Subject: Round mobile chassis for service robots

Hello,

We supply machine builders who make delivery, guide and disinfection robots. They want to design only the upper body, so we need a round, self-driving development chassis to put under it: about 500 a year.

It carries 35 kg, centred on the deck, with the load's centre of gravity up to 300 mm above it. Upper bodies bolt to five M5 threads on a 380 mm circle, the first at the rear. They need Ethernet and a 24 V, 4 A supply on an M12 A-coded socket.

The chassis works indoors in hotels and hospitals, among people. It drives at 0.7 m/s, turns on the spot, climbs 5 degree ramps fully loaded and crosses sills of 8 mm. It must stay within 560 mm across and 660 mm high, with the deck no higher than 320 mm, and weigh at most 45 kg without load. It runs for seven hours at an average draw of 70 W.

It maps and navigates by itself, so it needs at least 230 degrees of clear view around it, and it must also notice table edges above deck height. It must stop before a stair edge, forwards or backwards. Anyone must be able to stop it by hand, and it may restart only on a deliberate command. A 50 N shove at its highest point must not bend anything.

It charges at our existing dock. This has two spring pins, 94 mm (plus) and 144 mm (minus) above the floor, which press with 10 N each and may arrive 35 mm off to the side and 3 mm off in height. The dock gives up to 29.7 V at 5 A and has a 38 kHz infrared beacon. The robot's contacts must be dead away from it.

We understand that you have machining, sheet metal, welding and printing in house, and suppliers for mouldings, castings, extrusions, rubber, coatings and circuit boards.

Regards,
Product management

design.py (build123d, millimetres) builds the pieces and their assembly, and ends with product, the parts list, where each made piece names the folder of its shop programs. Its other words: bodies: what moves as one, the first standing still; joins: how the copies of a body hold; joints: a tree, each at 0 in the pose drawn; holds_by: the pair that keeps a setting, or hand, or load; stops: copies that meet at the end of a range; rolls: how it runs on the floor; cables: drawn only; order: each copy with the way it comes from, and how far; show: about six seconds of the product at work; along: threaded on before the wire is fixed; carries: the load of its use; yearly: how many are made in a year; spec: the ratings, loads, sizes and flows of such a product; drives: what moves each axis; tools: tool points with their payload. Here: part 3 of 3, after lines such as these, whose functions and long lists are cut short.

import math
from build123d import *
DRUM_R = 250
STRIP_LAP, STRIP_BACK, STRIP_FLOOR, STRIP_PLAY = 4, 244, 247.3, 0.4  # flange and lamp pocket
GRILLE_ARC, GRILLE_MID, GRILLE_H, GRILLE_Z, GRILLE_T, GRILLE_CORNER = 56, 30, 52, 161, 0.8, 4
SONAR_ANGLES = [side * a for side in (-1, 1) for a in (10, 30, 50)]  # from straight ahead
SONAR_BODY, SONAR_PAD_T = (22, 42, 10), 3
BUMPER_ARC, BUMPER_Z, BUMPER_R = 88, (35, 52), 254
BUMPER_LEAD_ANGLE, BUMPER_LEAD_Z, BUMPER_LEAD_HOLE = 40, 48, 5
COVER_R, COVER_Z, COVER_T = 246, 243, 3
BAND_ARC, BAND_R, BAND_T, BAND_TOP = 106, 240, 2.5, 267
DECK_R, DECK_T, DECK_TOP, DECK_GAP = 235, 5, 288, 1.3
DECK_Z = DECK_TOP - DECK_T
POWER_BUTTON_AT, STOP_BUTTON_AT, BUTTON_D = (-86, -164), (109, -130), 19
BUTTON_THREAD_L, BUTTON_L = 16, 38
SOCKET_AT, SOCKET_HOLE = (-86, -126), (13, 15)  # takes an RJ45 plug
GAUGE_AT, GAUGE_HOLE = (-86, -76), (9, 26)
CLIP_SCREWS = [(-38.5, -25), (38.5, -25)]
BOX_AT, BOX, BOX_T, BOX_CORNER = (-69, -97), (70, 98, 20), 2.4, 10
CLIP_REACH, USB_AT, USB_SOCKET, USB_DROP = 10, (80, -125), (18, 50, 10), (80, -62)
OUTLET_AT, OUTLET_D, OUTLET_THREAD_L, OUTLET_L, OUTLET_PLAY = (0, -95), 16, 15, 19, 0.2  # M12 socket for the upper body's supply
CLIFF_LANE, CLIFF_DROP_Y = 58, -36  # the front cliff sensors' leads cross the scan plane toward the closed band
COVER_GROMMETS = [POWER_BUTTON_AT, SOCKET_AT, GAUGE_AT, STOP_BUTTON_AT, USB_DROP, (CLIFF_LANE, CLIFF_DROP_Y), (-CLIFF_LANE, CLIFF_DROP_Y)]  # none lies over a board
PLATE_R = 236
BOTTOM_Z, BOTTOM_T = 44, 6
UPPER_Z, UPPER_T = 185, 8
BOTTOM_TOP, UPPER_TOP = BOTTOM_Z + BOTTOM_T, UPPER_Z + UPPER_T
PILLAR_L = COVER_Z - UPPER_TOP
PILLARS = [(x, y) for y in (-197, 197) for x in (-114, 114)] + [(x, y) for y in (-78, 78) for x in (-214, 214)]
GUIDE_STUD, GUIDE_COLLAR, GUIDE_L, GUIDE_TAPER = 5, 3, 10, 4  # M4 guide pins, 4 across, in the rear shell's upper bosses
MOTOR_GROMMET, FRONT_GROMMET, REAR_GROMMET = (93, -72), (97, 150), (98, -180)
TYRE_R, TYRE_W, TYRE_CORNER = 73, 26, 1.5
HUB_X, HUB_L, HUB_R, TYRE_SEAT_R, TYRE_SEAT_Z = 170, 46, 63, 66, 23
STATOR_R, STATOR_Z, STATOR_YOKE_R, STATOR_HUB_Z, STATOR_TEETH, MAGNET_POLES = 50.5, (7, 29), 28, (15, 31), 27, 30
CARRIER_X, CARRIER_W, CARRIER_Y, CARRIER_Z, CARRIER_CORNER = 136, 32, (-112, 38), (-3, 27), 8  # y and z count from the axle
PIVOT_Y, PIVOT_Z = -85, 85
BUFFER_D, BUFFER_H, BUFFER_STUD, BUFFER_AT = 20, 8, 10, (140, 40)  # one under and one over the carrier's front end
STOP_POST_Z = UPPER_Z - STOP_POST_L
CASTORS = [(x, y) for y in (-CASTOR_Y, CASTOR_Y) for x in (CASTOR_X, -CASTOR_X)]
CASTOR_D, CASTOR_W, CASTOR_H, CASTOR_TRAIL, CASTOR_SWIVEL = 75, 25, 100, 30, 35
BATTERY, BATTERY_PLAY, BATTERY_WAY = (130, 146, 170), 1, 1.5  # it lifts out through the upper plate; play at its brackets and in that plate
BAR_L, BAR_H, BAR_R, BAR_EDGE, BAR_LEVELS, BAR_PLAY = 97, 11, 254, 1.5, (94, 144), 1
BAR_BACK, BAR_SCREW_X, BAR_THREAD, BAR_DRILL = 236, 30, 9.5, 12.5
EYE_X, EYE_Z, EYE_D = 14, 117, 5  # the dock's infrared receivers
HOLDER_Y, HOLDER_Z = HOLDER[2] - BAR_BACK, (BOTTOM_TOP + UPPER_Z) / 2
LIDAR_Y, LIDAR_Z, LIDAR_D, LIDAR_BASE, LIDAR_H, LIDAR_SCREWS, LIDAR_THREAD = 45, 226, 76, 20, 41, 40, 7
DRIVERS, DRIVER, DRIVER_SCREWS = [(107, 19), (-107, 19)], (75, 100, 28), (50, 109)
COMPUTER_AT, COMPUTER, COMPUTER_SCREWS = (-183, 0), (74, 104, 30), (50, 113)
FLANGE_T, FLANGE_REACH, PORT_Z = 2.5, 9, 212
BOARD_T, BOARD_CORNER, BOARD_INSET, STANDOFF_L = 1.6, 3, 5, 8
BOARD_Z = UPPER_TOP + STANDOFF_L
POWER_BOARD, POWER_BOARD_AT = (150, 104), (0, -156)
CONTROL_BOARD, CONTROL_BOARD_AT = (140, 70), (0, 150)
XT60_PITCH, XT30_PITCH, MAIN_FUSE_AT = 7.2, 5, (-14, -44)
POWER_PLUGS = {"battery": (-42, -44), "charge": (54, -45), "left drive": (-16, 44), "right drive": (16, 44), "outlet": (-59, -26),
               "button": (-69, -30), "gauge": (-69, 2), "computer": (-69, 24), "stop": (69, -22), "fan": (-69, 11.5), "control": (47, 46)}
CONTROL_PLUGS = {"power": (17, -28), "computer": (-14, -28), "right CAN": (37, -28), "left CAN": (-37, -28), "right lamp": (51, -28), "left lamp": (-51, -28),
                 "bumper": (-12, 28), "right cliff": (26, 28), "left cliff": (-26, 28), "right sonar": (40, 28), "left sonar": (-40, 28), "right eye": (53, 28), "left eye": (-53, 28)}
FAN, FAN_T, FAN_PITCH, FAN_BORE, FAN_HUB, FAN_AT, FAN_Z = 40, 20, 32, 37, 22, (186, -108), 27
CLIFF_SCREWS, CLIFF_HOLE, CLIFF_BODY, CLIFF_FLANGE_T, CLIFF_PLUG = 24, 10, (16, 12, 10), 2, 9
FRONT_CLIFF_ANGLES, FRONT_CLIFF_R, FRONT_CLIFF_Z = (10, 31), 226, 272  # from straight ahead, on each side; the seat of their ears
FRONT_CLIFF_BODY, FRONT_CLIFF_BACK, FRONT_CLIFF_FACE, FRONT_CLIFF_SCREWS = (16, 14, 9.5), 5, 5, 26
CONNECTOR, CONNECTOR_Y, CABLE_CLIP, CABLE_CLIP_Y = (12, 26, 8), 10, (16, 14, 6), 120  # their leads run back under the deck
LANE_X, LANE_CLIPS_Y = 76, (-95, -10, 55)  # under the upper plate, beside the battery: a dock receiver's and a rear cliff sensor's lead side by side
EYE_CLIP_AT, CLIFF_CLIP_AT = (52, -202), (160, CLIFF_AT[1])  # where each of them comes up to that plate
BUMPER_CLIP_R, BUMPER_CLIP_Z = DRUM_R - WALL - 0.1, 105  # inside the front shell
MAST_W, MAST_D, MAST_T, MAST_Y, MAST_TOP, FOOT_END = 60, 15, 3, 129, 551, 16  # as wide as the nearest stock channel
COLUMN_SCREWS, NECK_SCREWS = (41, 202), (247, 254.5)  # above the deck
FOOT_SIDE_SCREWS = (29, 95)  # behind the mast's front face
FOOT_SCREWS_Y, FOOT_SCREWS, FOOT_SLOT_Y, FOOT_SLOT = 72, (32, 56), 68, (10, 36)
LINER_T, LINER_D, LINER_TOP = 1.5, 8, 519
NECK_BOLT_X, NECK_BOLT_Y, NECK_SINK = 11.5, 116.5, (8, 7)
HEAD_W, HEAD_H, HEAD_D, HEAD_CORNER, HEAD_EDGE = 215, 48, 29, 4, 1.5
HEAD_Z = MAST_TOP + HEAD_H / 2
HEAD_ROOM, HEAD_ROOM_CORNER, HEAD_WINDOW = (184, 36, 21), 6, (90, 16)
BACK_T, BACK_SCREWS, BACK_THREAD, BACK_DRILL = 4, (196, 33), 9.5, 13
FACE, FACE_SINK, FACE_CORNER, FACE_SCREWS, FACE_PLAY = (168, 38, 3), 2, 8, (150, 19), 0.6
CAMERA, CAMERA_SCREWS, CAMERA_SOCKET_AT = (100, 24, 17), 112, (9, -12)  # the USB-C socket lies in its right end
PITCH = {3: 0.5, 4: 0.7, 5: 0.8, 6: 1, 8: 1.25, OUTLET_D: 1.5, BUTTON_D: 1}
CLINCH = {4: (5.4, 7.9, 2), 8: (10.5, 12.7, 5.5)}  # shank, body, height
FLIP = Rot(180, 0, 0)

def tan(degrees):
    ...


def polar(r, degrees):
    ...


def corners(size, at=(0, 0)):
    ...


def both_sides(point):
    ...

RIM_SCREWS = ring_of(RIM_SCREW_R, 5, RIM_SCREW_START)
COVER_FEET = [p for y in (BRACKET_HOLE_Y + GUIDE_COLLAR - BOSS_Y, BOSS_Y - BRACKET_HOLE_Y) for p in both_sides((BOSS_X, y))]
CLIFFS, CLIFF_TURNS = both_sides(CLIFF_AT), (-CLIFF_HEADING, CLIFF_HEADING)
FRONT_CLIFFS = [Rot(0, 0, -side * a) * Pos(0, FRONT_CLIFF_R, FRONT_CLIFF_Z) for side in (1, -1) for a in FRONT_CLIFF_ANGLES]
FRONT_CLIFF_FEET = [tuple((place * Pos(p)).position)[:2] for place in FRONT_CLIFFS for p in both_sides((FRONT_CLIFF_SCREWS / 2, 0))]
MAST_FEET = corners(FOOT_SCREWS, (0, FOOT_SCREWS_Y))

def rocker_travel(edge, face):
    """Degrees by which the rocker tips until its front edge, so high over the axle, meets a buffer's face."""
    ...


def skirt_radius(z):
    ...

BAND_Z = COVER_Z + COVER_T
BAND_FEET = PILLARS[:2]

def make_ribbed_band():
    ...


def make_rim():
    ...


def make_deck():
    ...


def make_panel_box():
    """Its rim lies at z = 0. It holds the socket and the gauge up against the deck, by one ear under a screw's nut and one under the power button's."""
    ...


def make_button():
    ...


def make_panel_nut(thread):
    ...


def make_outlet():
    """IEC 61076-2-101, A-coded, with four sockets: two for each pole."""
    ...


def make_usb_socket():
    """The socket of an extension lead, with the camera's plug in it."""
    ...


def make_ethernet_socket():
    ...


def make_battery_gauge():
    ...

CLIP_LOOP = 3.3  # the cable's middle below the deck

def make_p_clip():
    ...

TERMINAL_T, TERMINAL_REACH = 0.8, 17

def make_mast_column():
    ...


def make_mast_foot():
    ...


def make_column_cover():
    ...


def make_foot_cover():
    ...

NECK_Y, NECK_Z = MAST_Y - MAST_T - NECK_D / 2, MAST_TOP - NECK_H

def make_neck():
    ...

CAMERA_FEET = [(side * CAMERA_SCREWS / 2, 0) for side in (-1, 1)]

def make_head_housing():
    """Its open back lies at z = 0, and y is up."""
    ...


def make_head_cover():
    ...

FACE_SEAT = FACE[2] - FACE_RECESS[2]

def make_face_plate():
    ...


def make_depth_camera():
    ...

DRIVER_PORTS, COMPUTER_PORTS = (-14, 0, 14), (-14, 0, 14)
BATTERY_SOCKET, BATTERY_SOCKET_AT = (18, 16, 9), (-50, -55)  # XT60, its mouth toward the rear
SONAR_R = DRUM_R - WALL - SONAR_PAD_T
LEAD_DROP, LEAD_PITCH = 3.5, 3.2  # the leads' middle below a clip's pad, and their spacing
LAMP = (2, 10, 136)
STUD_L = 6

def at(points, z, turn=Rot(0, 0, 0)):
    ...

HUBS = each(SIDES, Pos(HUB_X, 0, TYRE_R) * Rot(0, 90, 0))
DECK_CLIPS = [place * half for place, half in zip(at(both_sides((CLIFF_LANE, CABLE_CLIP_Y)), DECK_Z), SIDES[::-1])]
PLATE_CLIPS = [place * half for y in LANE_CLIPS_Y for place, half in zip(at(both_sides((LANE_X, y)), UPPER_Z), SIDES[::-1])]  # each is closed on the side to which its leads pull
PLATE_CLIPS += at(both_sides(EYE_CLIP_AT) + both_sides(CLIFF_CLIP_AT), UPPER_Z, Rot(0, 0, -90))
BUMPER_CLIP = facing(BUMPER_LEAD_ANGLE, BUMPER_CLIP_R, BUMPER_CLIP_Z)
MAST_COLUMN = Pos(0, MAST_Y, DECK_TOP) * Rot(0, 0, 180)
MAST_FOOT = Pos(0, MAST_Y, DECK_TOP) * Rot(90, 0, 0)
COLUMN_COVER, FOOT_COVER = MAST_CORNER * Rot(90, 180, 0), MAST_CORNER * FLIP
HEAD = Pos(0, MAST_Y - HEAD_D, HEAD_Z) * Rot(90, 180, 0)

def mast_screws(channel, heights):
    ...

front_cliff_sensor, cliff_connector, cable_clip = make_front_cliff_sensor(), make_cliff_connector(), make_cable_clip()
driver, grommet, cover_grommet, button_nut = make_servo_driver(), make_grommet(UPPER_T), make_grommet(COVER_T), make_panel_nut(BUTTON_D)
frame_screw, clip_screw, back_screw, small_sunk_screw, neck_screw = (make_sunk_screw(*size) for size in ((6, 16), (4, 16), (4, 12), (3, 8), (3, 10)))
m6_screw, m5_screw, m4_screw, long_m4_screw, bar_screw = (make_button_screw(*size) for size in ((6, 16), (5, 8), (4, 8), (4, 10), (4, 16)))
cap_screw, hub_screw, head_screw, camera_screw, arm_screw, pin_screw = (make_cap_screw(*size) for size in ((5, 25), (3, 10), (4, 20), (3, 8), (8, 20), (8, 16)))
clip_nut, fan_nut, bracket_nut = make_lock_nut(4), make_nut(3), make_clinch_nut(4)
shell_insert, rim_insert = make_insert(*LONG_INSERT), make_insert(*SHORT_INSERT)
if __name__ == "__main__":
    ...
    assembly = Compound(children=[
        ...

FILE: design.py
        *[place * cover_grommet for place in at(COVER_GROMMETS, COVER_Z)],  # Cover grommet
        Pos(*OUTLET_AT, BAND_Z) * make_outlet(),  # Outlet-1
        Pos(*OUTLET_AT, COVER_Z) * make_panel_nut(OUTLET_D),  # Outlet nut-1
        Pos(*USB_AT, BAND_Z) * make_usb_socket(),  # USB socket-1
        Pos(0, 0, 0) * make_ribbed_band(),  # Ribbed band-1
        *[place * long_m4_screw for place in at(BAND_FEET, BAND_Z + BAND_T) + at(PILLARS[2:] + COVER_FEET, BAND_Z)],  # Cover screw
        Pos(0, 0, DECK_Z) * make_deck(),  # Deck-1
        Pos(0, 0, 0) * make_rim(),  # Rim-1
        *[place * rim_insert for place in at(RIM_SCREWS, DECK_Z) + at(FRONT_CLIFF_FEET, FRONT_CLIFF_Z, FLIP)],  # Rim insert
        *[place * front_cliff_sensor for place in FRONT_CLIFFS],  # Front cliff sensor
        *[place * cliff_connector for place in at(both_sides((CLIFF_LANE, CONNECTOR_Y)), DECK_Z)],  # Cliff connector
        *[place * cable_clip for place in DECK_CLIPS + PLATE_CLIPS + [BUMPER_CLIP]],  # Cable clip
        *[place * neck_screw for place in at(RIM_SCREWS, DECK_TOP)],  # Rim screw
        Pos(*BOX_AT, DECK_Z) * make_panel_box(),  # Panel box-1
        Pos(*SOCKET_AT, DECK_Z) * make_ethernet_socket(),  # Ethernet socket-1
        Pos(*GAUGE_AT, DECK_Z) * make_battery_gauge(),  # Battery gauge-1
        Pos(*POWER_BUTTON_AT, DECK_TOP) * make_button(),  # Power button-1
        Pos(*STOP_BUTTON_AT, DECK_TOP) * make_button(),  # Stop button-1
        *[place * button_nut for place in (Pos(*POWER_BUTTON_AT, DECK_Z - BOX_T), Pos(*STOP_BUTTON_AT, DECK_Z))],  # Button nut
        Pos(*CLIP_SCREWS[1], DECK_Z) * make_p_clip(),  # P-clip-1
        *[place * clip_screw for place in at(CLIP_SCREWS, DECK_TOP)],  # Clip screw
        *[place * clip_nut for place in at(CLIP_SCREWS, DECK_Z - BOX_T, FLIP)],  # Clip nut
        MAST_COLUMN * make_mast_column(),  # Mast column-1
        MAST_FOOT * make_mast_foot(),  # Mast foot-1
        *[place * m4_screw for place in at(MAST_FEET, DECK_TOP + MAST_T)],  # Mast screw
        COLUMN_COVER * make_column_cover(),  # Column cover-1
        FOOT_COVER * make_foot_cover(),  # Foot cover-1
        *[place * small_sunk_screw for place in mast_screws(MAST_COLUMN, COLUMN_SCREWS) + mast_screws(MAST_FOOT, FOOT_SIDE_SCREWS)],  # Side screw
        Pos(0, NECK_Y, NECK_Z) * make_neck(),  # Neck-1
        *[place * neck_screw for place in mast_screws(MAST_COLUMN, NECK_SCREWS)],  # Neck screw
        *[Pos(side * NECK_BOLT_X, NECK_BOLT_Y, NECK_Z + NECK_SINK[1]) * FLIP * head_screw for side in (-1, 1)],  # Head screw
        HEAD * make_head_housing(),  # Head housing-1
        HEAD * Pos(0, 0, HEAD_ROOM[2]) * make_depth_camera(),  # Depth camera-1
        *[HEAD * place * camera_screw for place in at(CAMERA_FEET, HEAD_ROOM[2] - 3, FLIP)],  # Camera screw
        HEAD * FLIP * make_head_cover(),  # Head cover-1
        *[HEAD * place * back_screw for place in at(corners(BACK_SCREWS), -BACK_T, FLIP)],  # Back screw
        HEAD * Pos(0, 0, HEAD_D - FACE_SINK) * make_face_plate(),  # Face plate-1
        *[HEAD * place * small_sunk_screw for place in at(corners(FACE_SCREWS), HEAD_D - FACE_SINK + FACE_SEAT)],  # Face screw
    ])

# ---- Harness

def cable(d, colour, *route, start="frame", end="frame"):
    """A cable along a route of corners, each rounded to a little over three diameters. Its first straight lies on start, the rest on end."""
    points = [Vector(p) for p in route]
    ways = [(b - a).normalized() for a, b in zip(points, points[1:])]
    stations = [(points[0], ways[0])]
    for corner, a, b in zip(points[1:], ways, ways[1:]):
        reach = 3.3 * d * tan(a.get_angle(b) / 2)
        stations += [(corner - a * reach, a), (corner + b * reach, b)]
    stations.append((points[-1], ways[-1]))
    bodies = [start] * 2 + [end] * (len(stations) - 2)
    return {"d": d, "finish": colour + " plastic", "through": [[body, [round(v, 1) for v in p], [round(v, 3) for v in w]] for body, (p, w) in zip(bodies, stations)]}


def wires(colours, apart, pins, *route):
    """Thin wires along one route, each a step of apart from the last. They come down on pins that lie a step of pins apart."""
    steps = [Vector(apart)] * (len(route) - 2) + [Vector(*pins, apart[2]), Vector(*pins, 0)]
    return [cable(1.3, colour, *[Vector(p) + step * (k - (len(colours) - 1) / 2) for p, step in zip(route, steps)]) for k, colour in enumerate(colours)]


def plug(name, height, shift=0):
    """The two last corners of a route that comes down on a board's plug."""
    (x, y), (x0, y0) = (POWER_PLUGS[name[6:]], POWER_BOARD_AT) if name.startswith("power ") else (CONTROL_PLUGS[name], CONTROL_BOARD_AT)
    return (x0 + x + shift, y0 + y, height), (x0 + x + shift, y0 + y, BOARD_Z + BOARD_T)


def rise(side, lane, low, high):
    """Up through a front grommet, in one of its six lanes."""
    u, v = polar(6, 60 * lane)
    return (side * (FRONT_GROMMET[0] + u), FRONT_GROMMET[1] + v, low), (side * (FRONT_GROMMET[0] + u), FRONT_GROMMET[1] + v, high)


def on_drum(angle, r, z):
    return (*polar(r, 90 + angle), z)


XH_PITCH, PH_PITCH = 2.5, 2
DRIVER_REAR, DRIVER_FRONT = (DRIVERS[0][1] + end * (DRIVER[1] / 2 + 4) for end in (-1, 1))
COMPUTER_END, SONAR_BACK, CLIFF_TOP = COMPUTER[1] / 2 + 4, SONAR_R - SONAR_BODY[2], BOTTOM_Z + CLIFF_PLUG

CAMERA_X, CAMERA_LOW, DUCT_Y, DUCT_Z = CLIP_SCREWS[1][0] - CLIP_REACH, DECK_Z - CLIP_LOOP, MAST_Y - 8.5, DECK_TOP + 8.5
LANE_Z, BUMPER_LANE_R = UPPER_Z - LEAD_DROP, BUMPER_CLIP_R - LEAD_DROP


def computer_port(end, k, reach):
    x = COMPUTER_AT[0] + COMPUTER_PORTS[k]
    return (x, end * (COMPUTER_END + reach), PORT_Z), (x, end * COMPUTER_END, PORT_Z)


def clip_lane(side, track, start):
    """Forward from y = start through the clips under the upper plate, on their inner (-1) or outer (1) track."""
    x = side * (LANE_X + track * LEAD_PITCH / 2)
    return (x, start, LANE_Z), (x, LANE_CLIPS_Y[-1] + 20, LANE_Z)


def motor_leads(hub, body):
    """Inside the hub: out of the axle's bore to the windings, and to the reader, which also carries the Hall sensors' wires."""
    def lead(d, colour, x, y, z, end):
        return cable(d, colour, *[(hub * Pos(p)).position for p in ((x, y, 0), (x, y, z), (end, y, z))], start=body, end=body)

    return [*[lead(2.3, colour, -1.1, y, 10.2, -STATOR_YOKE_R) for colour, y in (("yellow", -2.4), ("green", 0), ("blue", 2.4))], lead(3, "grey", 1.8, 0, 11.3, 13)]


def cliff_leads(side, name):
    """Each sensor has three cores: 5 V, ground and range. The two front ones share a connector under the deck, and from there a lead with a loop under the slit cover."""
    x, z, rear = side * CLIFF_LANE, DECK_Z - LEAD_DROP, CLIFFS[side < 0]
    near, far = (CONNECTOR_Y + end * CONNECTOR[1] / 2 for end in (-1, 1))
    lanes = [x + side * k * LEAD_PITCH / 2 for k in (-1, 1)]
    return [
        *[cable(3, "yellow", on_drum(-side * a, FRONT_CLIFF_R - FRONT_CLIFF_BACK, FRONT_CLIFF_Z + 4), on_drum(-side * a, 200, FRONT_CLIFF_Z + 4), (lane, CABLE_CLIP_Y + 22, z), (lane, far, z))
          for a, lane in zip(FRONT_CLIFF_ANGLES, lanes)],
        cable(3, "yellow", (x, near, z), (x, CLIFF_DROP_Y, z), (x, CLIFF_DROP_Y, 239), (side * 160, CLIFF_DROP_Y, 239), (side * 160, 50, 239), *plug(f"{name} cliff", 239, -side * 1.6)),
        cable(2.5, "yellow", (*rear, CLIFF_TOP), (*rear, 80), (side * (CLIFF_CLIP_AT[0] + 16), rear[1], LANE_Z), *clip_lane(side, 1, rear[1]), *rise(side, 5, 170, 235),
              *plug(f"{name} cliff", 235, side * 1.6)),
    ]


def side_cables(side, name):
    driver_x, (grommet_x, grommet_y) = DRIVERS[0][0], MOTOR_GROMMET
    sonar_half = math.degrees(SONAR_BODY[0] / 2 / SONAR_R)
    return [
        cable(8, "black", (side * HUB_X, 0, TYRE_R), (side * 86, 0, TYRE_R), (side * grommet_x, grommet_y, TYRE_R), (side * grommet_x, grommet_y, PORT_Z),
              (side * grommet_x, DRIVER_REAR, PORT_Z), start=f"{name} carrier"),  # three 1.5 mm2 phases, and screened Hall and encoder cores
        *motor_leads(HUBS[side < 0], f"{name} carrier"),
        cable(4.5, "red", (side * driver_x, DRIVER_REAR, PORT_Z), (side * driver_x, -60, PORT_Z), (side * driver_x, -98, 226), (side * 50, -108, 230), *plug(f"power {name} drive", 230)),
        cable(2.5, "green", (side * driver_x, DRIVER_FRONT, PORT_Z), (side * driver_x, 96, PORT_Z), (side * 62, 104, 220), *plug(f"{name} CAN", 220)),
        *wires(("red", "black", "green"), (0, 1.5, 1.5), (XH_PITCH, 0), (side * (STRIP_FLOOR - LAMP[0] + 0.5), 0, 216), (side * 232, 0, 216), (side * 228, 36, 232), (side * 178, 104, 232),
               *plug(f"{name} lamp", 232)),
        cable(2.5, "grey", (side * EYE_X, HOLDER_Y + 4, EYE_Z), (side * EYE_X, -210, EYE_Z), (side * EYE_X, -210, 140), (side * (EYE_CLIP_AT[0] - 16), EYE_CLIP_AT[1], LANE_Z),
              *clip_lane(side, -1, EYE_CLIP_AT[1]), *rise(side, 4, 170, 222), *plug(f"{name} eye", 222)),
        *cliff_leads(side, name),
        cable(3, "blue", on_drum(-side * GRILLE_MID, SONAR_BACK, GRILLE_Z), on_drum(-side * GRILLE_MID, 208, GRILLE_Z), *rise(side, 1, GRILLE_Z, 227), *plug(f"{name} sonar", 227)),
        *[cable(3, "blue", on_drum(-side * (a + sonar_half), SONAR_BACK + 4, GRILLE_Z), on_drum(-side * (b - sonar_half), SONAR_BACK + 4, GRILLE_Z))
          for a, b in zip(SONAR_ANGLES[3:], SONAR_ANGLES[4:])],
    ]


def battery_lead(shift, colour):
    x, y, z = BATTERY_SOCKET_AT[0] + shift, BATTERY_SOCKET_AT[1] - BATTERY_SOCKET[1] / 2, BOTTOM_TOP + BATTERY[2] + BATTERY_SOCKET[2] / 2
    return cable(3.5, colour, (x, y, z), (x, -85, z), (x, -105, 236), *plug("power battery", 236, shift))


def charge_lead(z, shift, colour):
    (x, y), top = REAR_GROMMET, (BAR_SCREW_X, HOLDER_Y + 2.7, z + TERMINAL_REACH)
    return cable(3, colour, top, (*top[:2], top[2] + 10), (x, y - 2 * shift, 171), (x, y - 2 * shift, 228), *plug("power charge", 228, shift))


def outlet_lead(shift, colour):
    x, y = OUTLET_AT[0], OUTLET_AT[1] + shift
    return cable(2, colour, (x, y, BAND_Z - OUTLET_L), (x, y, 218), (x - 18, y, 218), (x - 28 + shift, y - 6, 236), *plug("power outlet", 229, shift))


USB_Z, USB_END = BAND_Z + USB_SOCKET[2] / 2, USB_SOCKET[1] / 2
CAMERA_SOCKET = tuple((HEAD * Pos(-CAMERA[0] / 2, CAMERA_SOCKET_AT[0], HEAD_ROOM[2] + CAMERA_SOCKET_AT[1])).position)
CAMERA_LANE = (NECK_BOLT_Y - 0.5, HEAD_Z - HEAD_ROOM[1] / 2 + 2.5)  # y and z, between the camera and the head's floor

# Rails:
#   25.6 V battery, 25 A fuse on the power board; charged at 5 A from the bars, to which the dock gives up to 29.7 V, through a 10 A fuse and a blocking diode.
#   25.6 V switched, 28 A peak, behind the 30 A main relay, which the power button works: the drives, converters, battery gauge and the 4 A user outlet.
#   25.6 V drives, 12 A and 22 A peak, behind the main relay and the 30 A drive relay in series.
#     The stop button drops a self-holding relay, which only the controller's restart signal picks up again. That relay feeds the drive relay's coil and a transistor,
#     which charges the drivers through a resistor while restart is high, and for 0.7 s at most. The controller closes the drive relay once they are charged;
#     with that relay open they have no supply. It reads the stop button and the drives' rail, and so finds a welded contact or a shorted transistor.
#   12 V, 2 A, from the power board: computer (which feeds lidar and camera at 5 V) and fan.
#   5 V, 1 A, from the power board: control board, sonars, cliff sensors, dock receivers and lamp strips.
# Each hub motor and its encoder reach their servo driver by one cable through the hollow axle; the drivers take orders over CAN, and terminate its two ends.
# There is no holding brake: the drivers brake electrically, and short the windings when their supply is cut.
# The controller brakes at 2 m/s2 at most, which lifts no wheel with the payload centred 300 above the deck, and reverses at 0.2 m/s at most.
# Sonars hang on two RS-485 chains. Cliff sensors, bumper edge and dock receivers are inputs of the control board, which talks to the computer by UART.
# Each lead to the deck has a loop that lets the deck rise 100, and is then unplugged at the deck's end.
# A sheathed cable with several cores (plus and minus among them) is drawn as one line to the middle of its plug
CABLES = [
    battery_lead(XT60_PITCH / 2, "red"), battery_lead(-XT60_PITCH / 2, "black"),
    charge_lead(BAR_LEVELS[0], XT30_PITCH / 2, "red"), charge_lead(BAR_LEVELS[1], -XT30_PITCH / 2, "black"),
    outlet_lead(2, "red"), outlet_lead(-2, "black"),
    *side_cables(1, "right"), *side_cables(-1, "left"),
    cable(2.2, "black", on_drum(BUMPER_LEAD_ANGLE, skirt_radius(BUMPER_LEAD_Z), BUMPER_LEAD_Z), on_drum(BUMPER_LEAD_ANGLE, PLATE_R + 1.5, BUMPER_LEAD_Z),
          *[on_drum(BUMPER_LEAD_ANGLE, r, z) for r, z in ((PLATE_R + 1.5, 66), (BUMPER_LANE_R, 88), (BUMPER_LANE_R, 125))],
          (-105, 198, 130), *rise(-1, 3, 145, 218), *plug("bumper", 218)),
    *wires(("red", "red"), (0, 2.5, 1.5), (0, XH_PITCH), (*POWER_BUTTON_AT, DECK_TOP - BUTTON_L), (*POWER_BUTTON_AT, 232), (-150, -158, 232), (-148, -178, 232), *plug("power button", 232)),
    *wires(("yellow", "yellow"), (0, 2.5, 1.5), (0, 2 * XH_PITCH), (*STOP_BUTTON_AT, DECK_TOP - BUTTON_L), (*STOP_BUTTON_AT, 235), (156, -146, 235), (152, -172, 235), (100, -164, 235), *plug("power stop", 235)),
    *wires(("red", "black"), (0, 2, 1.5), (0, PH_PITCH), (*GAUGE_AT, DECK_Z - BOX[2] - 4), (*GAUGE_AT, 235), (-160, -76, 238), (-160, -96, 238), (-104, -104, 237), *plug("power gauge", 237)),
    cable(4, "blue", (*SOCKET_AT, DECK_Z - BOX[2] - 4), (*SOCKET_AT, 220), (-100, -182, 212), (-150, -168, 212), *computer_port(-1, 1, 64)),
    cable(3, "red", *plug("power computer", 227)[::-1], (-130, -106, 230), *computer_port(-1, 0, 42)),
    *wires(("red", "black"), (0, 0, 2.5), (0, 2 * PH_PITCH), (FAN_AT[0] + 3, FAN_AT[1] + FAN / 2, UPPER_TOP + FAN_Z), (FAN_AT[0] + 3, -76, UPPER_TOP + FAN_Z), (130, -104, 220), (80, -144, 226),
           *plug("power fan", 226)),
    cable(4.5, "grey", *plug("power control", 225)[::-1], (74, -84, 226), (74, 100, 227), *plug("power", 227)),
    cable(2.5, "grey", *plug("computer", 236)[::-1], (-130, 124, 236), *computer_port(1, 0, 56)),
    cable(3, "black", (-LIDAR_D / 2, LIDAR_Y, LIDAR_Z + 6), (-70, LIDAR_Y, LIDAR_Z + 6), (-140, 88, 226), *computer_port(1, 2, 30)),
    cable(3.8, "black", CAMERA_SOCKET, (88, *CAMERA_SOCKET[1:]), (88, *CAMERA_LANE), (-3, *CAMERA_LANE), (-3, CAMERA_LANE[0], NECK_Z + 4), (0, DUCT_Y, LINER_TOP), (0, DUCT_Y, DUCT_Z),
          (0, FOOT_SLOT_Y + 15, DUCT_Z), (0, FOOT_SLOT_Y - 15, CAMERA_LOW), (CAMERA_X, 0, CAMERA_LOW), (CAMERA_X, -50, CAMERA_LOW), (45, -90, USB_Z), (45, -200, USB_Z),
          (USB_AT[0], -200, USB_Z), (USB_AT[0], USB_AT[1] - USB_END, USB_Z)),
    cable(3.8, "black", (USB_AT[0], USB_AT[1] + USB_END, USB_Z), (USB_DROP[0], USB_DROP[1] - 7, USB_Z), (USB_DROP[0], USB_DROP[1] + 9, 235), (USB_DROP[0], -28, 235), (-130, -28, 234),
          (-145, -84, 226), *computer_port(-1, 2, 30)),
]


# ---- Product

def copies(name, *numbers):
    return [f"{name}-{n}" for n in numbers]


def run(name, first, last):
    return copies(name, *range(first, last + 1))


def put(names, way=None, travel=30):
    return {"put": [names] if isinstance(names, str) else names, **({"from": list(way), "travel": travel} if way else {})}


def aside(name, steps, way, travel):
    """Build a group on the bench, then put it in."""
    return [{"group": name, "steps": steps}, put("@" + name, way, travel)]


def made(name, material, finish, **more):
    return {name: {"folder": name.lower().replace(" ", "_"), "material": material, "finish": finish, **more}}


def bought(name, unit, finish, material, grams, **more):
    return {name: {"bought": unit, "finish": finish, "material": material, "grams": grams, **more}}


def standard(name, unit, finish="zinc steel"):
    return {name: {"bought": unit, "finish": finish}}


def thread(male, d, start, end, x=0, y=0):
    return {"male": male, "d": d, "pitch": PITCH[d], "from": [x, y, start], "to": [x, y, end]}


def standoff_threads(d, length):
    return [thread(True, d, 0, -STUD_L), thread(False, d, length, length - 2 * d)]


UP, DOWN, FRONT, REAR, RIGHT, LEFT = (0, 0, 1), (0, 0, -1), (0, 1, 0), (0, -1, 0), (1, 0, 0), (-1, 0, 0)
WHEELS = [(1, "right", 1), (2, "left", -1)]  # copy number, name, side
MAST_GREY, BLACK, WHITE = "#3c3e42 paint", "blackened steel", "white plastic"
ALUMINIUM, SHEET_ALUMINIUM, STEEL, STRONG_STEEL, SHEET_STEEL = "aluminium 6061-T6", "aluminium 5052-H32", "mild steel S235", "structural steel S355", "steel DC01"
MOTOR_KIT = "frameless outer-rotor hub motor 114 x 22, 24 V, 4.5 N m, 13 N m peak, Hall sensors"
ENCODER = "magnetic encoder ring and reader 50, 4096 counts"
CASTOR = "swivel castor, top plate 77 x 67, 75 x 25 polyurethane, 75 kg"
LIDAR = "360 degree lidar 76 x 41 with brushless motor, 5 V 2.5 W"
FAN_UNIT = "cooling fan 40 mm with brushless motor, 12 V 1.5 W"
BUTTON_THREAD = [thread(True, BUTTON_D, 0, -BUTTON_THREAD_L)]


def castor_steps(n):
    """The screws come in sideways over the wheel."""
    return [put([f"Castor {part}-{n}" for part in ("plate", "fork", "wheel")], DOWN, 20),
            *[{"put": run("Castor screw", first, first + 1), "path": [[0, 0, -13], [way, 0, 0]]} for first, way in ((4 * n - 3, -60), (4 * n - 1, 60))]]


def rocker_steps(n, out, back):
    return [put(f"Wheel carrier-{n}"), put(f"Pivot bush-{2 * n - 1}", out, 15), put(f"Pivot bush-{2 * n}", back, 15),
            put(run("Dowel", 2 * n - 1, 2 * n), UP, 12), put(f"Castor arm-{n}", UP, 12), put(run("Arm screw", 2 * n - 1, 2 * n), UP),
            put(f"Pivot post-{n}", out, 10), put(f"Pivot pin-{n}", back, 65), put(f"Pin washer-{n}", out, 5), put(f"Pin screw-{n}", out, 20), *castor_steps(n)]


def wheel_steps(n, name, side):
    out, back = (side, 0, 0), (-side, 0, 0)
    bearing = lambda part: [f"{part} bearing {ring} ring-{n}" for ring in ("inner", "outer")]
    return aside(f"{name} drive", [
        put(f"Axle-{n}"), put(f"Key-{n}", UP, 10),
        *aside(f"{name} stator", [put(f"Stator-{n}"), put(f"Encoder reader-{n}", back, 10)], out, 45),
        *aside(f"{name} cover", [put(f"Hub cover-{n}"), put(bearing("Cover"), out, 15), put(f"Encoder ring-{n}", out, 10)], back, 70),
        put(f"Shaft seal-{n}", back, 50),
        *aside(f"{name} hub", [put(f"Hub-{n}"), put(bearing("Hub"), back, 50), put(f"Magnet ring-{n}", back, 40), put(f"Tyre-{n}", out, 30)], out, 50),
        put(run("Hub screw", 6 * n - 5, 6 * n), back, 15),
        *aside(f"{name} rocker", rocker_steps(n, out, back), UP, 70),
        put(f"Axle cap-{n}", DOWN, 15), put(run("Cap screw", 4 * n - 3, 4 * n), DOWN)], UP, 190)


def bracket_steps(bracket, nut, nut_way, way):
    return aside(f"bracket {nut}", [put(bracket), put(f"Bracket nut-{nut}", nut_way, 5)], way, 30)


def shell_steps(pair, inward):
    return [put(copies("Shell insert", *pair, *(n + 4 for n in pair)), inward, 10),
            *[step for n in pair for step in bracket_steps(f"Shell bracket-{n}", n, UP, inward)], put(copies("Shell screw", *pair), inward, 15)]


def top_bracket_steps(pair, way):
    return [step for n in pair for step in bracket_steps(f"Top bracket-{n}", n + 8, DOWN, way)]


def radial(angle, way):
    return (*polar(way, 90 + angle), 0)


ORDER = [
    put("Bottom plate-1"), put(run("Dowel", 5, 8) + run("Buffer", 1, 2), UP, 15),
    put(run("Cliff sensor", 1, 2), DOWN, 15), put(run("Sensor screw", 1, 4), DOWN, 15),
    put(run("Shell bracket", 9, 12), UP), put(run("Bracket screw", 1, 4), UP),
    *aside("contacts", [put("Contact carrier-1"), put(run("Dock receiver", 1, 2), FRONT), put(run("Charging bar", 1, 2), REAR),
                        put(run("Contact sleeve", 1, 2), FRONT), put(run("Ring terminal", 1, 2), FRONT), put(run("Bar screw", 1, 4), FRONT),
                        *[step for n, way in enumerate((UP, UP, DOWN, DOWN), 5) for step in bracket_steps(f"Shell bracket-{n}", n, way, FRONT)],
                        put(run("Shell screw", 7, 10), FRONT)], UP, 40),
    put(run("Foot screw", 1, 2), DOWN),
    *[step for wheel in WHEELS for step in wheel_steps(*wheel)], put(run("Post screw", 1, 2), DOWN),
    put(run("Column", 1, 6), UP), put(run("Frame screw", 1, 6), DOWN),
    *aside("upper plate", [put("Upper plate-1"), put(run("Grommet", 1, 5), UP, 14), put(run("Deck post", 1, 4), UP), put(run("Frame screw", 13, 16), DOWN),
                           put(run("Stop post", 1, 2), DOWN, 15), put(run("Frame screw", 23, 24), UP), put(run("Buffer", 3, 4), DOWN, 15), put(run("Cable clip", 3, 12), DOWN, 15),
                           *[step for n in (1, 2) for step in aside(f"hat {n}", [put(f"Castor bracket-{n}"), put(run("Castor nut", 4 * n - 3, 4 * n), UP, 5)], DOWN, 20)],
                           put(run("Hat screw", 1, 8), DOWN, 15), *castor_steps(3), *castor_steps(4)], UP, 190),
    put(run("Frame screw", 7, 12) + run("Frame screw", 21, 22) + run("Foot screw", 7, 8), UP),
    put(run("Servo driver", 1, 2) + ["Computer-1"], UP, 40), put(run("Board standoff", 1, 13), UP), put(["Power board-1", "Control board-1"], UP, 40), put(run("Sensor screw", 5, 17), UP),
    *aside("fan", [put("Fan bracket-1"), put(["Fan frame-1", "Fan rotor-1"], RIGHT), put(run("Fan screw", 1, 4), RIGHT), put(run("Fan nut", 1, 4), LEFT, 8)], UP, 60),
    put(run("Tray screw", 1, 14), UP), put(run("Cover standoff", 1, 8), UP),
    put("Battery-1", UP, 180),
    *aside("lidar", [put("Lidar bracket-1"), put(["Lidar base-1", "Lidar rotor-1"], UP), put(run("Lidar screw", 1, 4), DOWN), put("Battery pad-1", DOWN, 10)], UP, 60),
    put(run("Tray screw", 15, 18), UP),
    *aside("front shell", [put("Front shell-1"), *shell_steps((3, 4), REAR), *top_bracket_steps((3, 4), REAR), put(run("Shell screw", 5, 6), REAR, 15),
                           put("Cable clip-13", radial(BUMPER_LEAD_ANGLE, -1), 15),
                           *[step for n, name, side in WHEELS for step in aside(f"{name} strip", [put(f"Side strip-{n}"), put(f"Lamp strip-{n}", (-side, 0, 0), 10)], (-side, 0, 0), 20)],
                           *[step for n, a in enumerate(SONAR_ANGLES, 1) for step in aside(f"sonar {n}", [put(f"Sonar-{n}"), put(f"Sonar pad-{n}", radial(a, 1), 10)], radial(a, -1), 15)],
                           put("Grille-1", radial(-GRILLE_MID, 1)), put("Grille-2", radial(GRILLE_MID, 1)), put("Bumper edge-1", FRONT, 160)], FRONT, 280),
    put(copies("Foot screw", 4, 6), DOWN),
    *aside("slit cover", [put("Slit cover-1"), put(run("Cover grommet", 1, 7), UP, 10), put(["Outlet-1", "USB socket-1"], UP, 25), put("Outlet nut-1", DOWN, 20),
                          *top_bracket_steps((1, 2), DOWN), put(run("Cover screw", 9, 10), UP)], UP, 70),
    put("Ribbed band-1", UP, 45), put(run("Cover screw", 1, 8) + run("Cover screw", 11, 12), UP),
    *aside("deck", [
        put("Deck-1"),
        *aside("rim", [put("Rim-1"), put(run("Rim insert", 1, 5), UP, 10), put(run("Rim insert", 6, 13), DOWN, 10),
                       put(run("Front cliff sensor", 1, 4), DOWN, 15), put(run("Sensor screw", 18, 25), DOWN, 15)], DOWN, 25),
        put(run("Rim screw", 1, 5), UP), put(run("Cliff connector", 1, 2) + run("Cable clip", 1, 2), DOWN, 15),
        *aside("mast", [put("Mast foot-1"), put("Mast column-1", UP)], UP, 20), put(run("Mast screw", 1, 4), UP),
        *aside("head", [put("Head housing-1"), put("Depth camera-1", REAR), put(run("Camera screw", 1, 2), REAR), put("Neck-1", DOWN), put(run("Head screw", 1, 2), DOWN, 35),
                        put("Head cover-1", REAR), put(run("Back screw", 1, 4), REAR), put("Face plate-1", FRONT), put(run("Face screw", 1, 4), FRONT)], UP, 30),
        put(run("Neck screw", 1, 2), RIGHT, 15), put(run("Neck screw", 3, 4), LEFT, 15),
        # The camera's lead is laid into the open mast, and clipped under the deck last
        put("Foot cover-1", UP, 20), put("Column cover-1", REAR, 20),
        put(copies("Side screw", 1, 2, 7, 8), RIGHT, 15), put(copies("Side screw", 3, 4, 5, 6), LEFT, 15),
        put(["Ethernet socket-1", "Battery gauge-1"], DOWN), put(["Panel box-1", "P-clip-1"], DOWN), put(["Power button-1", "Stop button-1"], UP, 45),
        put(run("Button nut", 1, 2), DOWN, 40), put(run("Clip screw", 1, 2), UP), put(run("Clip nut", 1, 2), DOWN, 15)], UP, 50),
    put(run("Frame screw", 17, 20), UP),
    *aside("rear shell", [put("Rear shell-1"), *shell_steps((1, 2), FRONT), put(run("Guide pin", 1, 2), FRONT, 15)], REAR, 280),
    put(copies("Foot screw", 3, 5), DOWN, 20),
]

ROCKER_DOWN, ROCKER_UP = rocker_travel(CARRIER_Z[0], BOTTOM_TOP + BUFFER_H), rocker_travel(CARRIER_Z[1], STOP_POST_Z - BUFFER_H)  # of the drive wheel
CASTOR_BODIES = ["right carrier", "left carrier", "frame", "frame"]
CASTOR_TRAIL_WAY, CASTOR_AXLE_WAY = polar(CASTOR_TRAIL, CASTOR_SWIVEL + 90), polar(1, CASTOR_SWIVEL)
SWIVELS = [f"castor swivel {n}" for n in range(1, 5)]

product = {
    "name": "Apollo service robot chassis",
    "yearly": 500,
    "pieces": {
        **made("Bottom plate", STEEL, "black paint"),
        **made("Upper plate", ALUMINIUM, "aluminium"),
        **made("Column", "free-cutting steel 11SMnPb30", "zinc steel"),
        **made("Deck post", "free-cutting steel 11SMnPb30", BLACK),
        **made("Stop post", "free-cutting steel 11SMnPb30", "zinc steel"),
        **made("Castor bracket", STEEL, "zinc steel"),
        **made("Shell bracket", STRONG_STEEL, "zinc steel"),
        **made("Top bracket", STRONG_STEEL, "zinc steel"),
        **made("Battery pad", "foam", "dark grey plastic"),
        **made("Lidar bracket", SHEET_STEEL, "zinc steel"),
        **made("Fan bracket", SHEET_STEEL, "zinc steel"),
        **made("Wheel carrier", ALUMINIUM, "aluminium"),
        **made("Axle cap", ALUMINIUM, "aluminium"),
        **made("Castor arm", STRONG_STEEL, "zinc steel"),
        **made("Pivot post", STEEL, BLACK),
        **made("Pivot pin", "steel C45", BLACK),
        **made("Axle", "steel C45", BLACK),
        **made("Hub", ALUMINIUM, "#4a4b4e paint"),
        **made("Hub cover", ALUMINIUM, "#4a4b4e paint"),
        **made("Tyre", "rubber NR", "#3a3a3c plastic"),
        **made("Rear shell", "ABS", WHITE),
        **made("Front shell", "ABS", WHITE),
        **made("Side strip", "PC", "#8e8e8e plastic"),
        **made("Grille", SHEET_ALUMINIUM, "#c4c4c4 paint"),
        **made("Sonar pad", "foam", "dark grey plastic"),
        **made("Slit cover", "ABS", "black plastic"),
        **made("Ribbed band", "ABS", WHITE),
        **made("Rim", "ABS", WHITE),
        **made("Deck", ALUMINIUM, "#27272a paint"),
        **made("Panel box", "ABS", WHITE),
        **made("Charging bar", "brass C360", "nickel"),
        **made("Contact carrier", "phenolic laminate", "brown plastic"),
        **made("Mast column", STRONG_STEEL, MAST_GREY),
        **made("Mast foot", STRONG_STEEL, MAST_GREY),
        **made("Column cover", SHEET_STEEL, MAST_GREY),
        **made("Foot cover", SHEET_STEEL, MAST_GREY),
        **made("Neck", ALUMINIUM, "#303133 paint"),
        **made("Head housing", ALUMINIUM, MAST_GREY),
        **made("Head cover", ALUMINIUM, MAST_GREY),
        **made("Face plate", ALUMINIUM, MAST_GREY),
        **made("Power board", "FR4", "green plastic"),
        **made("Control board", "FR4", "green plastic"),
        **bought("Stator", MOTOR_KIT, "copper", "electrical steel and copper", 950),
        **bought("Magnet ring", MOTOR_KIT, "nickel", "steel and NdFeB", 370),
        **bought("Encoder ring", ENCODER, "dark grey plastic", "bonded ferrite", 8),
        **bought("Encoder reader", ENCODER, "green plastic", "FR4", 3),
        **bought("Shaft seal", "rotary shaft seal 17 x 30 x 7, type A, nbr", "black rubber", "rubber", 7),
        **bought("Key", "parallel key 6 x 6 x 14, round ends", "steel", "steel", 4),
        **bought("Pivot bush", "flanged composite bush 18 x 20 x 12, flange 26", "bronze", "steel, bronze and PTFE", 7),
        **bought("Pin washer", "heavy washer DIN 6340 8.4 x 23 x 4, hardened", "zinc steel", "steel", 11),
        **bought("Buffer", "rubber stop buffer 20 x 8 with an M6 stud", "black rubber", "rubber NR", 9, threads=[thread(True, 6, 0, -BUFFER_STUD)]),
        **standard("Cover bearing inner ring", "BEARING 6003", "ground steel"),
        **standard("Cover bearing outer ring", "BEARING 6003", "ground steel"),
        **standard("Hub bearing inner ring", "BEARING 6002", "ground steel"),
        **standard("Hub bearing outer ring", "BEARING 6002", "ground steel"),
        **bought("Castor plate", CASTOR, "zinc steel", "zinc steel", 153),
        **bought("Castor fork", CASTOR, "zinc steel", "zinc steel", 194),
        **bought("Castor wheel", CASTOR, "black rubber", "polyurethane", 90),
        **bought("Castor nut", "self-clinching nut M8 for 3 mm sheet", "zinc steel", "steel", 4, threads=[thread(False, 8, -0.9, CLINCH[8][2])]),
        **bought("Battery", "LiFePO4 battery pack 25.6 V 20 Ah, 30 A, with protection board and thermistor", "#2f5fa8 plastic", "lithium cells", 4900),
        **bought("Servo driver", "brushless servo driver 24 V 15 A, 30 A peak, CAN with 120 ohm terminator, dynamic braking", "black paint", "aluminium", 330),
        **bought("Computer", "navigation computer 12 V 15 W, Ethernet, Wi-Fi, USB, UART", "aluminium", "aluminium", 320),
        **bought("Lidar base", LIDAR, "black plastic", "ABS", 110, threads=[thread(False, 3, 0, LIDAR_THREAD, x, y) for x, y in corners((LIDAR_SCREWS, LIDAR_SCREWS))]),
        **bought("Lidar rotor", LIDAR, "black plastic", "PC", 80),
        **bought("Depth camera", "structured-light depth camera module, USB, 5 V 2.4 W", "black plastic", "aluminium", 70),
        **bought("Sonar", "ultrasonic range sensor 40 kHz, RS-485, 5 V 0.1 W", "dark grey plastic", "ABS", 14),
        **bought("Cliff sensor", "infrared range sensor for cliffs, 20 to 150 mm, with plug, 5 V 0.1 W", "black plastic", "ABS", 4),
        **bought("Front cliff sensor", "laser time-of-flight range sensor for cliffs, 50 to 1200 mm, 3 degree beam, 50 Hz, analogue output, 5 V 0.1 W", "black plastic", "PC", 4),
        **bought("Cliff connector", "keyed in-line connector, 4 poles, latching, on an adhesive pad", "black plastic", "PA6", 3),
        **bought("Cable clip", "self-adhesive nylon clip for flat-laid leads", "black plastic", "PA6", 1),
        **bought("Dock receiver", "infrared receiver 38 kHz in a 5 mm barrel, 5 V", "dark grey plastic", "PC", 1),
        **bought("Bumper edge", "self-adhesive pressure-sensitive safety edge 17 x 10, 8 N", "#3a3a3c plastic", "rubber EPDM", 70),
        **bought("Lamp strip", "self-adhesive LED strip 5 V 0.7 W", WHITE, "silicone", 4),
        **bought("Fan frame", FAN_UNIT, "black plastic", "PBT-GF30", 16),
        **bought("Fan rotor", FAN_UNIT, "dark grey plastic", "PBT-GF30", 11),
        **bought("Power button", "flat-head latching switch 19 mm with plug, 24 V 5 A", "#77787c paint", "stainless steel", 24, threads=BUTTON_THREAD),
        **bought("Stop button", "flat-head latching stop switch 19 mm with plug, normally closed, 24 V 5 A", "black paint", "aluminium", 18, threads=BUTTON_THREAD),
        **bought("Button nut", "panel nut M19 x 1", "nickel", "brass", 3, threads=[thread(False, BUTTON_D, 0, -3)]),
        **bought("Ethernet socket", "RJ45 panel coupler", "black plastic", "PBT-GF30", 8),
        **bought("Battery gauge", "LED battery gauge with plug, 24 V 0.2 W", "#7d80a0 plastic", "PC", 9),
        **bought("Ring terminal", "insulated cable lug for M4, 2.5 mm2", "tin", "copper", 1),
        **bought("Contact sleeve", "brass spacer sleeve 6 x 4.3 x 8", "brass", "brass", 1),
        **bought("Outlet", "circular connector M12 A, 4 pins, panel, front mount, 250 V, 4 A", "nickel", "brass", 21, threads=[thread(True, OUTLET_D, 0, -OUTLET_THREAD_L)]),
        **bought("Outlet nut", "panel nut M16 x 1.5", "nickel", "brass", 3, threads=[thread(False, OUTLET_D, 0, -3)]),
        **bought("USB socket", "USB A socket of an extension lead, on an adhesive pad", "black plastic", "PVC", 12),
        **bought("Grommet", "rubber grommet for a 25 mm hole, 25 x 19, 8 mm panel", "black rubber", "rubber", 4),
        **bought("Cover grommet", "rubber grommet for a 25 mm hole, 25 x 19, 3 mm panel", "black rubber", "rubber", 3),
        **bought("P-clip", "nylon loop clamp for a 4 mm cable", "black plastic", "PA6", 1),
        **bought("Guide pin", "tapered guide pin 4 x 10 with a hexagon collar and an M4 stud", "stainless steel", "stainless steel", 2, threads=[thread(True, 4, 0, -GUIDE_STUD)]),
        **bought("Board standoff", "brass PCB pillar M3, 8 long, with stud", "brass", "brass", 2, threads=standoff_threads(3, STANDOFF_L)),
        **bought("Cover standoff", "brass pillar M4, 50 long, with stud", "brass", "brass", 18, threads=standoff_threads(4, PILLAR_L)),
        # Screws that go into tapped metal or plain nuts are set with a medium thread locker
        **standard("Frame screw", "ISO10642 M6x16"),
        **standard("Post screw", "ISO7380 M6x16"),
        **standard("Hat screw", "ISO7380 M6x10"),
        **standard("Castor screw", "ISO4017 M8x12"),
        **standard("Arm screw", "ISO4762 M8x20", BLACK),
        **standard("Pin screw", "ISO4762 M8x16", BLACK),  # tightened to 20 N m
        **standard("Dowel", "ISO2338 5x16", "ground steel"),
        **standard("Bracket screw", "ISO7380 M5x8"),
        **standard("Lidar screw", "ISO7380 M3x8"),
        **standard("Cap screw", "ISO4762 M5x25", BLACK),
        **standard("Hub screw", "ISO4762 M3x10", BLACK),
        **standard("Bar screw", "ISO7380 M4x16"),
        **standard("Bracket nut", "CLINCH M4"),
        **standard("Shell insert", "INSERT M4x6", "brass"),
        **standard("Shell screw", "ISO7380 M4x8"),
        **standard("Foot screw", "ISO7380 M4x12"),
        **standard("Sensor screw", "ISO7380 M3x6"),
        **standard("Tray screw", "ISO7380 M4x8"),
        **standard("Fan screw", "ISO7380 M3x25"),
        **standard("Fan nut", "ISO4032 M3"),
        **standard("Cover screw", "ISO7380 M4x10", BLACK),
        **standard("Rim insert", "INSERT M3x6", "brass"),
        **standard("Rim screw", "ISO10642 M3x10"),
        **standard("Clip screw", "ISO10642 M4x16"),
        **standard("Clip nut", "ISO10511 M4"),
        **standard("Mast screw", "ISO7380 M4x8"),
        **standard("Side screw", "ISO10642 M3x8", BLACK),
        **standard("Neck screw", "ISO10642 M3x10", BLACK),
        **standard("Head screw", "ISO4762 M4x20", BLACK),
        **standard("Camera screw", "ISO4762 M3x8"),
        **standard("Back screw", "ISO10642 M4x12"),
        **standard("Face screw", "ISO10642 M3x8", BLACK),
    },
    "bodies": {
        "frame": ["Bottom plate-1"],
        **{f"{name} carrier": [f"{part}-{n}" for part in ("Wheel carrier", "Castor arm", "Axle cap", "Axle", "Key", "Stator", "Encoder reader", "Cover bearing inner ring", "Hub bearing inner ring")]
           + run("Cap screw", 4 * n - 3, 4 * n) + [copy for part in ("Pivot bush", "Arm screw", "Dowel") for copy in run(part, 2 * n - 1, 2 * n)]
           + [f"Castor plate-{n}"] + run("Castor screw", 4 * n - 3, 4 * n) for n, name, _ in WHEELS},
        **{f"{name} wheel": [f"{part}-{n}" for part in ("Hub", "Hub cover", "Tyre", "Magnet ring", "Encoder ring", "Shaft seal", "Cover bearing outer ring", "Hub bearing outer ring")]
           + run("Hub screw", 6 * n - 5, 6 * n) for n, name, _ in WHEELS},
        **{f"castor {part} {n}": [f"Castor {part}-{n}"] for n in range(1, 5) for part in ("fork", "wheel")},
        "lidar rotor": ["Lidar rotor-1"],
        "fan rotor": ["Fan rotor-1"],
    },

    "joins": [
        *[[f"{a}-{n}", f"{b}-{n}", how] for n, _, _ in WHEELS for a, b, how in (
            ("Stator", "Axle", "press"),
            ("Cover bearing inner ring", "Axle", "glue"), ("Hub bearing inner ring", "Axle", "glue"),  # a weak retaining compound
            ("Cover bearing outer ring", "Hub cover", "press"), ("Hub bearing outer ring", "Hub", "press"), ("Shaft seal", "Hub cover", "press"),
            ("Magnet ring", "Hub", "glue"), ("Tyre", "Hub", "glue"), ("Encoder ring", "Hub cover", "glue"), ("Encoder reader", "Stator", "glue"),
            ("Axle", "Axle cap", "clamp"), ("Lamp strip", "Side strip", "glue"))],
        *[[f"{part}-{n}", f"Wheel carrier-{(n + 1) // 2}", "press"] for part in ("Pivot bush", "Dowel") for n in range(1, 5)],
        *[[dowel, "Bottom plate-1", "press"] for dowel in run("Dowel", 5, 8)],
        *[[f"Bracket nut-{n}", bracket, "press"] for n, bracket in enumerate(run("Shell bracket", 1, 8) + run("Top bracket", 1, 4), 1)],  # self-clinching, as are the castor nuts
        *[[f"Castor nut-{n}", f"Castor bracket-{(n + 3) // 4}", "press"] for n in range(1, 9)],
        *[[f"Shell insert-{n}", "Rear shell-1" if n % 4 in (1, 2) else "Front shell-1", "press"] for n in range(1, 9)],  # knurled and set with heat, as are the rim's
        *[[insert, "Rim-1", "press"] for insert in run("Rim insert", 1, 13)],
        *[[grommet, "Upper plate-1", "snap"] for grommet in run("Grommet", 1, 5)],
        *[[grommet, "Slit cover-1", "snap"] for grommet in run("Cover grommet", 1, 7)],
        *[[part, "Front shell-1", "glue"] for part in run("Side strip", 1, 2) + run("Grille", 1, 2) + run("Sonar pad", 1, 6) + ["Bumper edge-1", "Cable clip-13"]],
        *[[f"Sonar-{n}", f"Sonar pad-{n}", "glue"] for n in range(1, 7)],
        *[[receiver, "Contact carrier-1", "glue"] for receiver in run("Dock receiver", 1, 2)],
        ["Battery pad-1", "Lidar bracket-1", "glue"],
        ["USB socket-1", "Slit cover-1", "glue"],
        *[[part, "Deck-1", "glue"] for part in run("Cliff connector", 1, 2) + run("Cable clip", 1, 2)],
        *[[clip, "Upper plate-1", "glue"] for clip in run("Cable clip", 3, 12)],
        ["Mast column-1", "Mast foot-1", "weld"],  # TIG along the mitre, dressed flush
    ],
    "joints": [
        *[{"name": f"{name} suspension", "type": "hinge", "on": "frame", "moves": f"{name} carrier", "at": [side * CARRIER_X, PIVOT_Y, PIVOT_Z], "axis": [1, 0, 0],
           "range": [ROCKER_DOWN, ROCKER_UP], "holds_by": "load"} for _, name, side in WHEELS],  # the floor sets it
        *[{"name": f"{name} wheel", "type": "hinge", "on": f"{name} carrier", "moves": f"{name} wheel", "at": [side * (HUB_X + TYRE_SEAT_Z + TYRE_W / 2), 0, TYRE_R],
           "axis": [-1, 0, 0]} for _, name, side in WHEELS],
        *[{"name": f"castor swivel {n}", "type": "hinge", "on": CASTOR_BODIES[n - 1], "moves": f"castor fork {n}", "at": [x, y, CASTOR_H], "axis": [0, 0, 1]}
          for n, (x, y) in enumerate(CASTORS, 1)],
        *[{"name": f"castor wheel {n}", "type": "hinge", "on": f"castor fork {n}", "moves": f"castor wheel {n}",
           "at": [x + CASTOR_TRAIL_WAY[0], y + CASTOR_TRAIL_WAY[1], CASTOR_D / 2], "axis": [*CASTOR_AXLE_WAY, 0]} for n, (x, y) in enumerate(CASTORS, 1)],
        {"name": "lidar", "type": "hinge", "on": "frame", "moves": "lidar rotor", "at": [0, LIDAR_Y, LIDAR_Z + LIDAR_BASE], "axis": [0, 0, 1]},
        {"name": "fan", "type": "hinge", "on": "frame", "moves": "fan rotor", "at": [FAN_AT[0] + FAN_T / 2, FAN_AT[1], UPPER_TOP + FAN_Z], "axis": [1, 0, 0]},
    ],
    "stops": [stop for n, name, _ in WHEELS for stop in (
        {"joint": f"{name} suspension", "at": ROCKER_DOWN, "between": [f"Wheel carrier-{n}", f"Buffer-{n}"]},
        {"joint": f"{name} suspension", "at": ROCKER_UP, "between": [f"Wheel carrier-{n}", f"Buffer-{n + 2}"]})],
    "drives": [
        *[{"joint": f"{name} wheel", "by": [f"Stator-{n}", f"Magnet ring-{n}"], "rated": 4.5, "peak": 13, "speed": 550, "brake": False} for n, name, _ in WHEELS],  # 0.7 m/s
        {"joint": "lidar", "by": ["Lidar base-1", "Lidar rotor-1"], "rated": 0.01, "peak": 0.02, "speed": 3600, "brake": False},
        {"joint": "fan", "by": ["Fan frame-1", "Fan rotor-1"], "rated": 0.001, "peak": 0.002, "speed": 36000, "brake": False},
    ],
    "rolls": {"along": [0, 1, 0], "wheels": [[f"{name} wheel", f"Tyre-{n}"] for n, name, _ in WHEELS] + [[f"castor wheel {n}", f"Castor wheel-{n}"] for n in range(1, 5)]},
    "tools": [{"on": "Deck-1", "at": [0, 0, DECK_TOP], "payload_kg": 35}],
    "carries": [{"on": ["Deck-1"], "newtons": 345}],
    "cables": CABLES,
    "order": ORDER,
    "show": [
        {"move": {"lidar": 720, "fan": 1440, **{swivel: 180 - CASTOR_SWIVEL for swivel in SWIVELS}}, "seconds": 1},
        {"move": {"roll": 500, "lidar": 2160, "fan": 4320}, "seconds": 2},
        {"move": {"lidar": 2880, "fan": 5760, **{swivel: -CASTOR_SWIVEL for swivel in SWIVELS}}, "seconds": 1},
        {"move": {"roll": 0, "lidar": 4320, "fan": 8640}, "seconds": 2},
    ],
    "spec": {"size": [2 * DRUM_R, BUMPER_R + BAR_R, MAST_TOP + HEAD_H], "volts": 25.6, "watts": 70, "run_hours": 7,
             "grams": 40000},
}
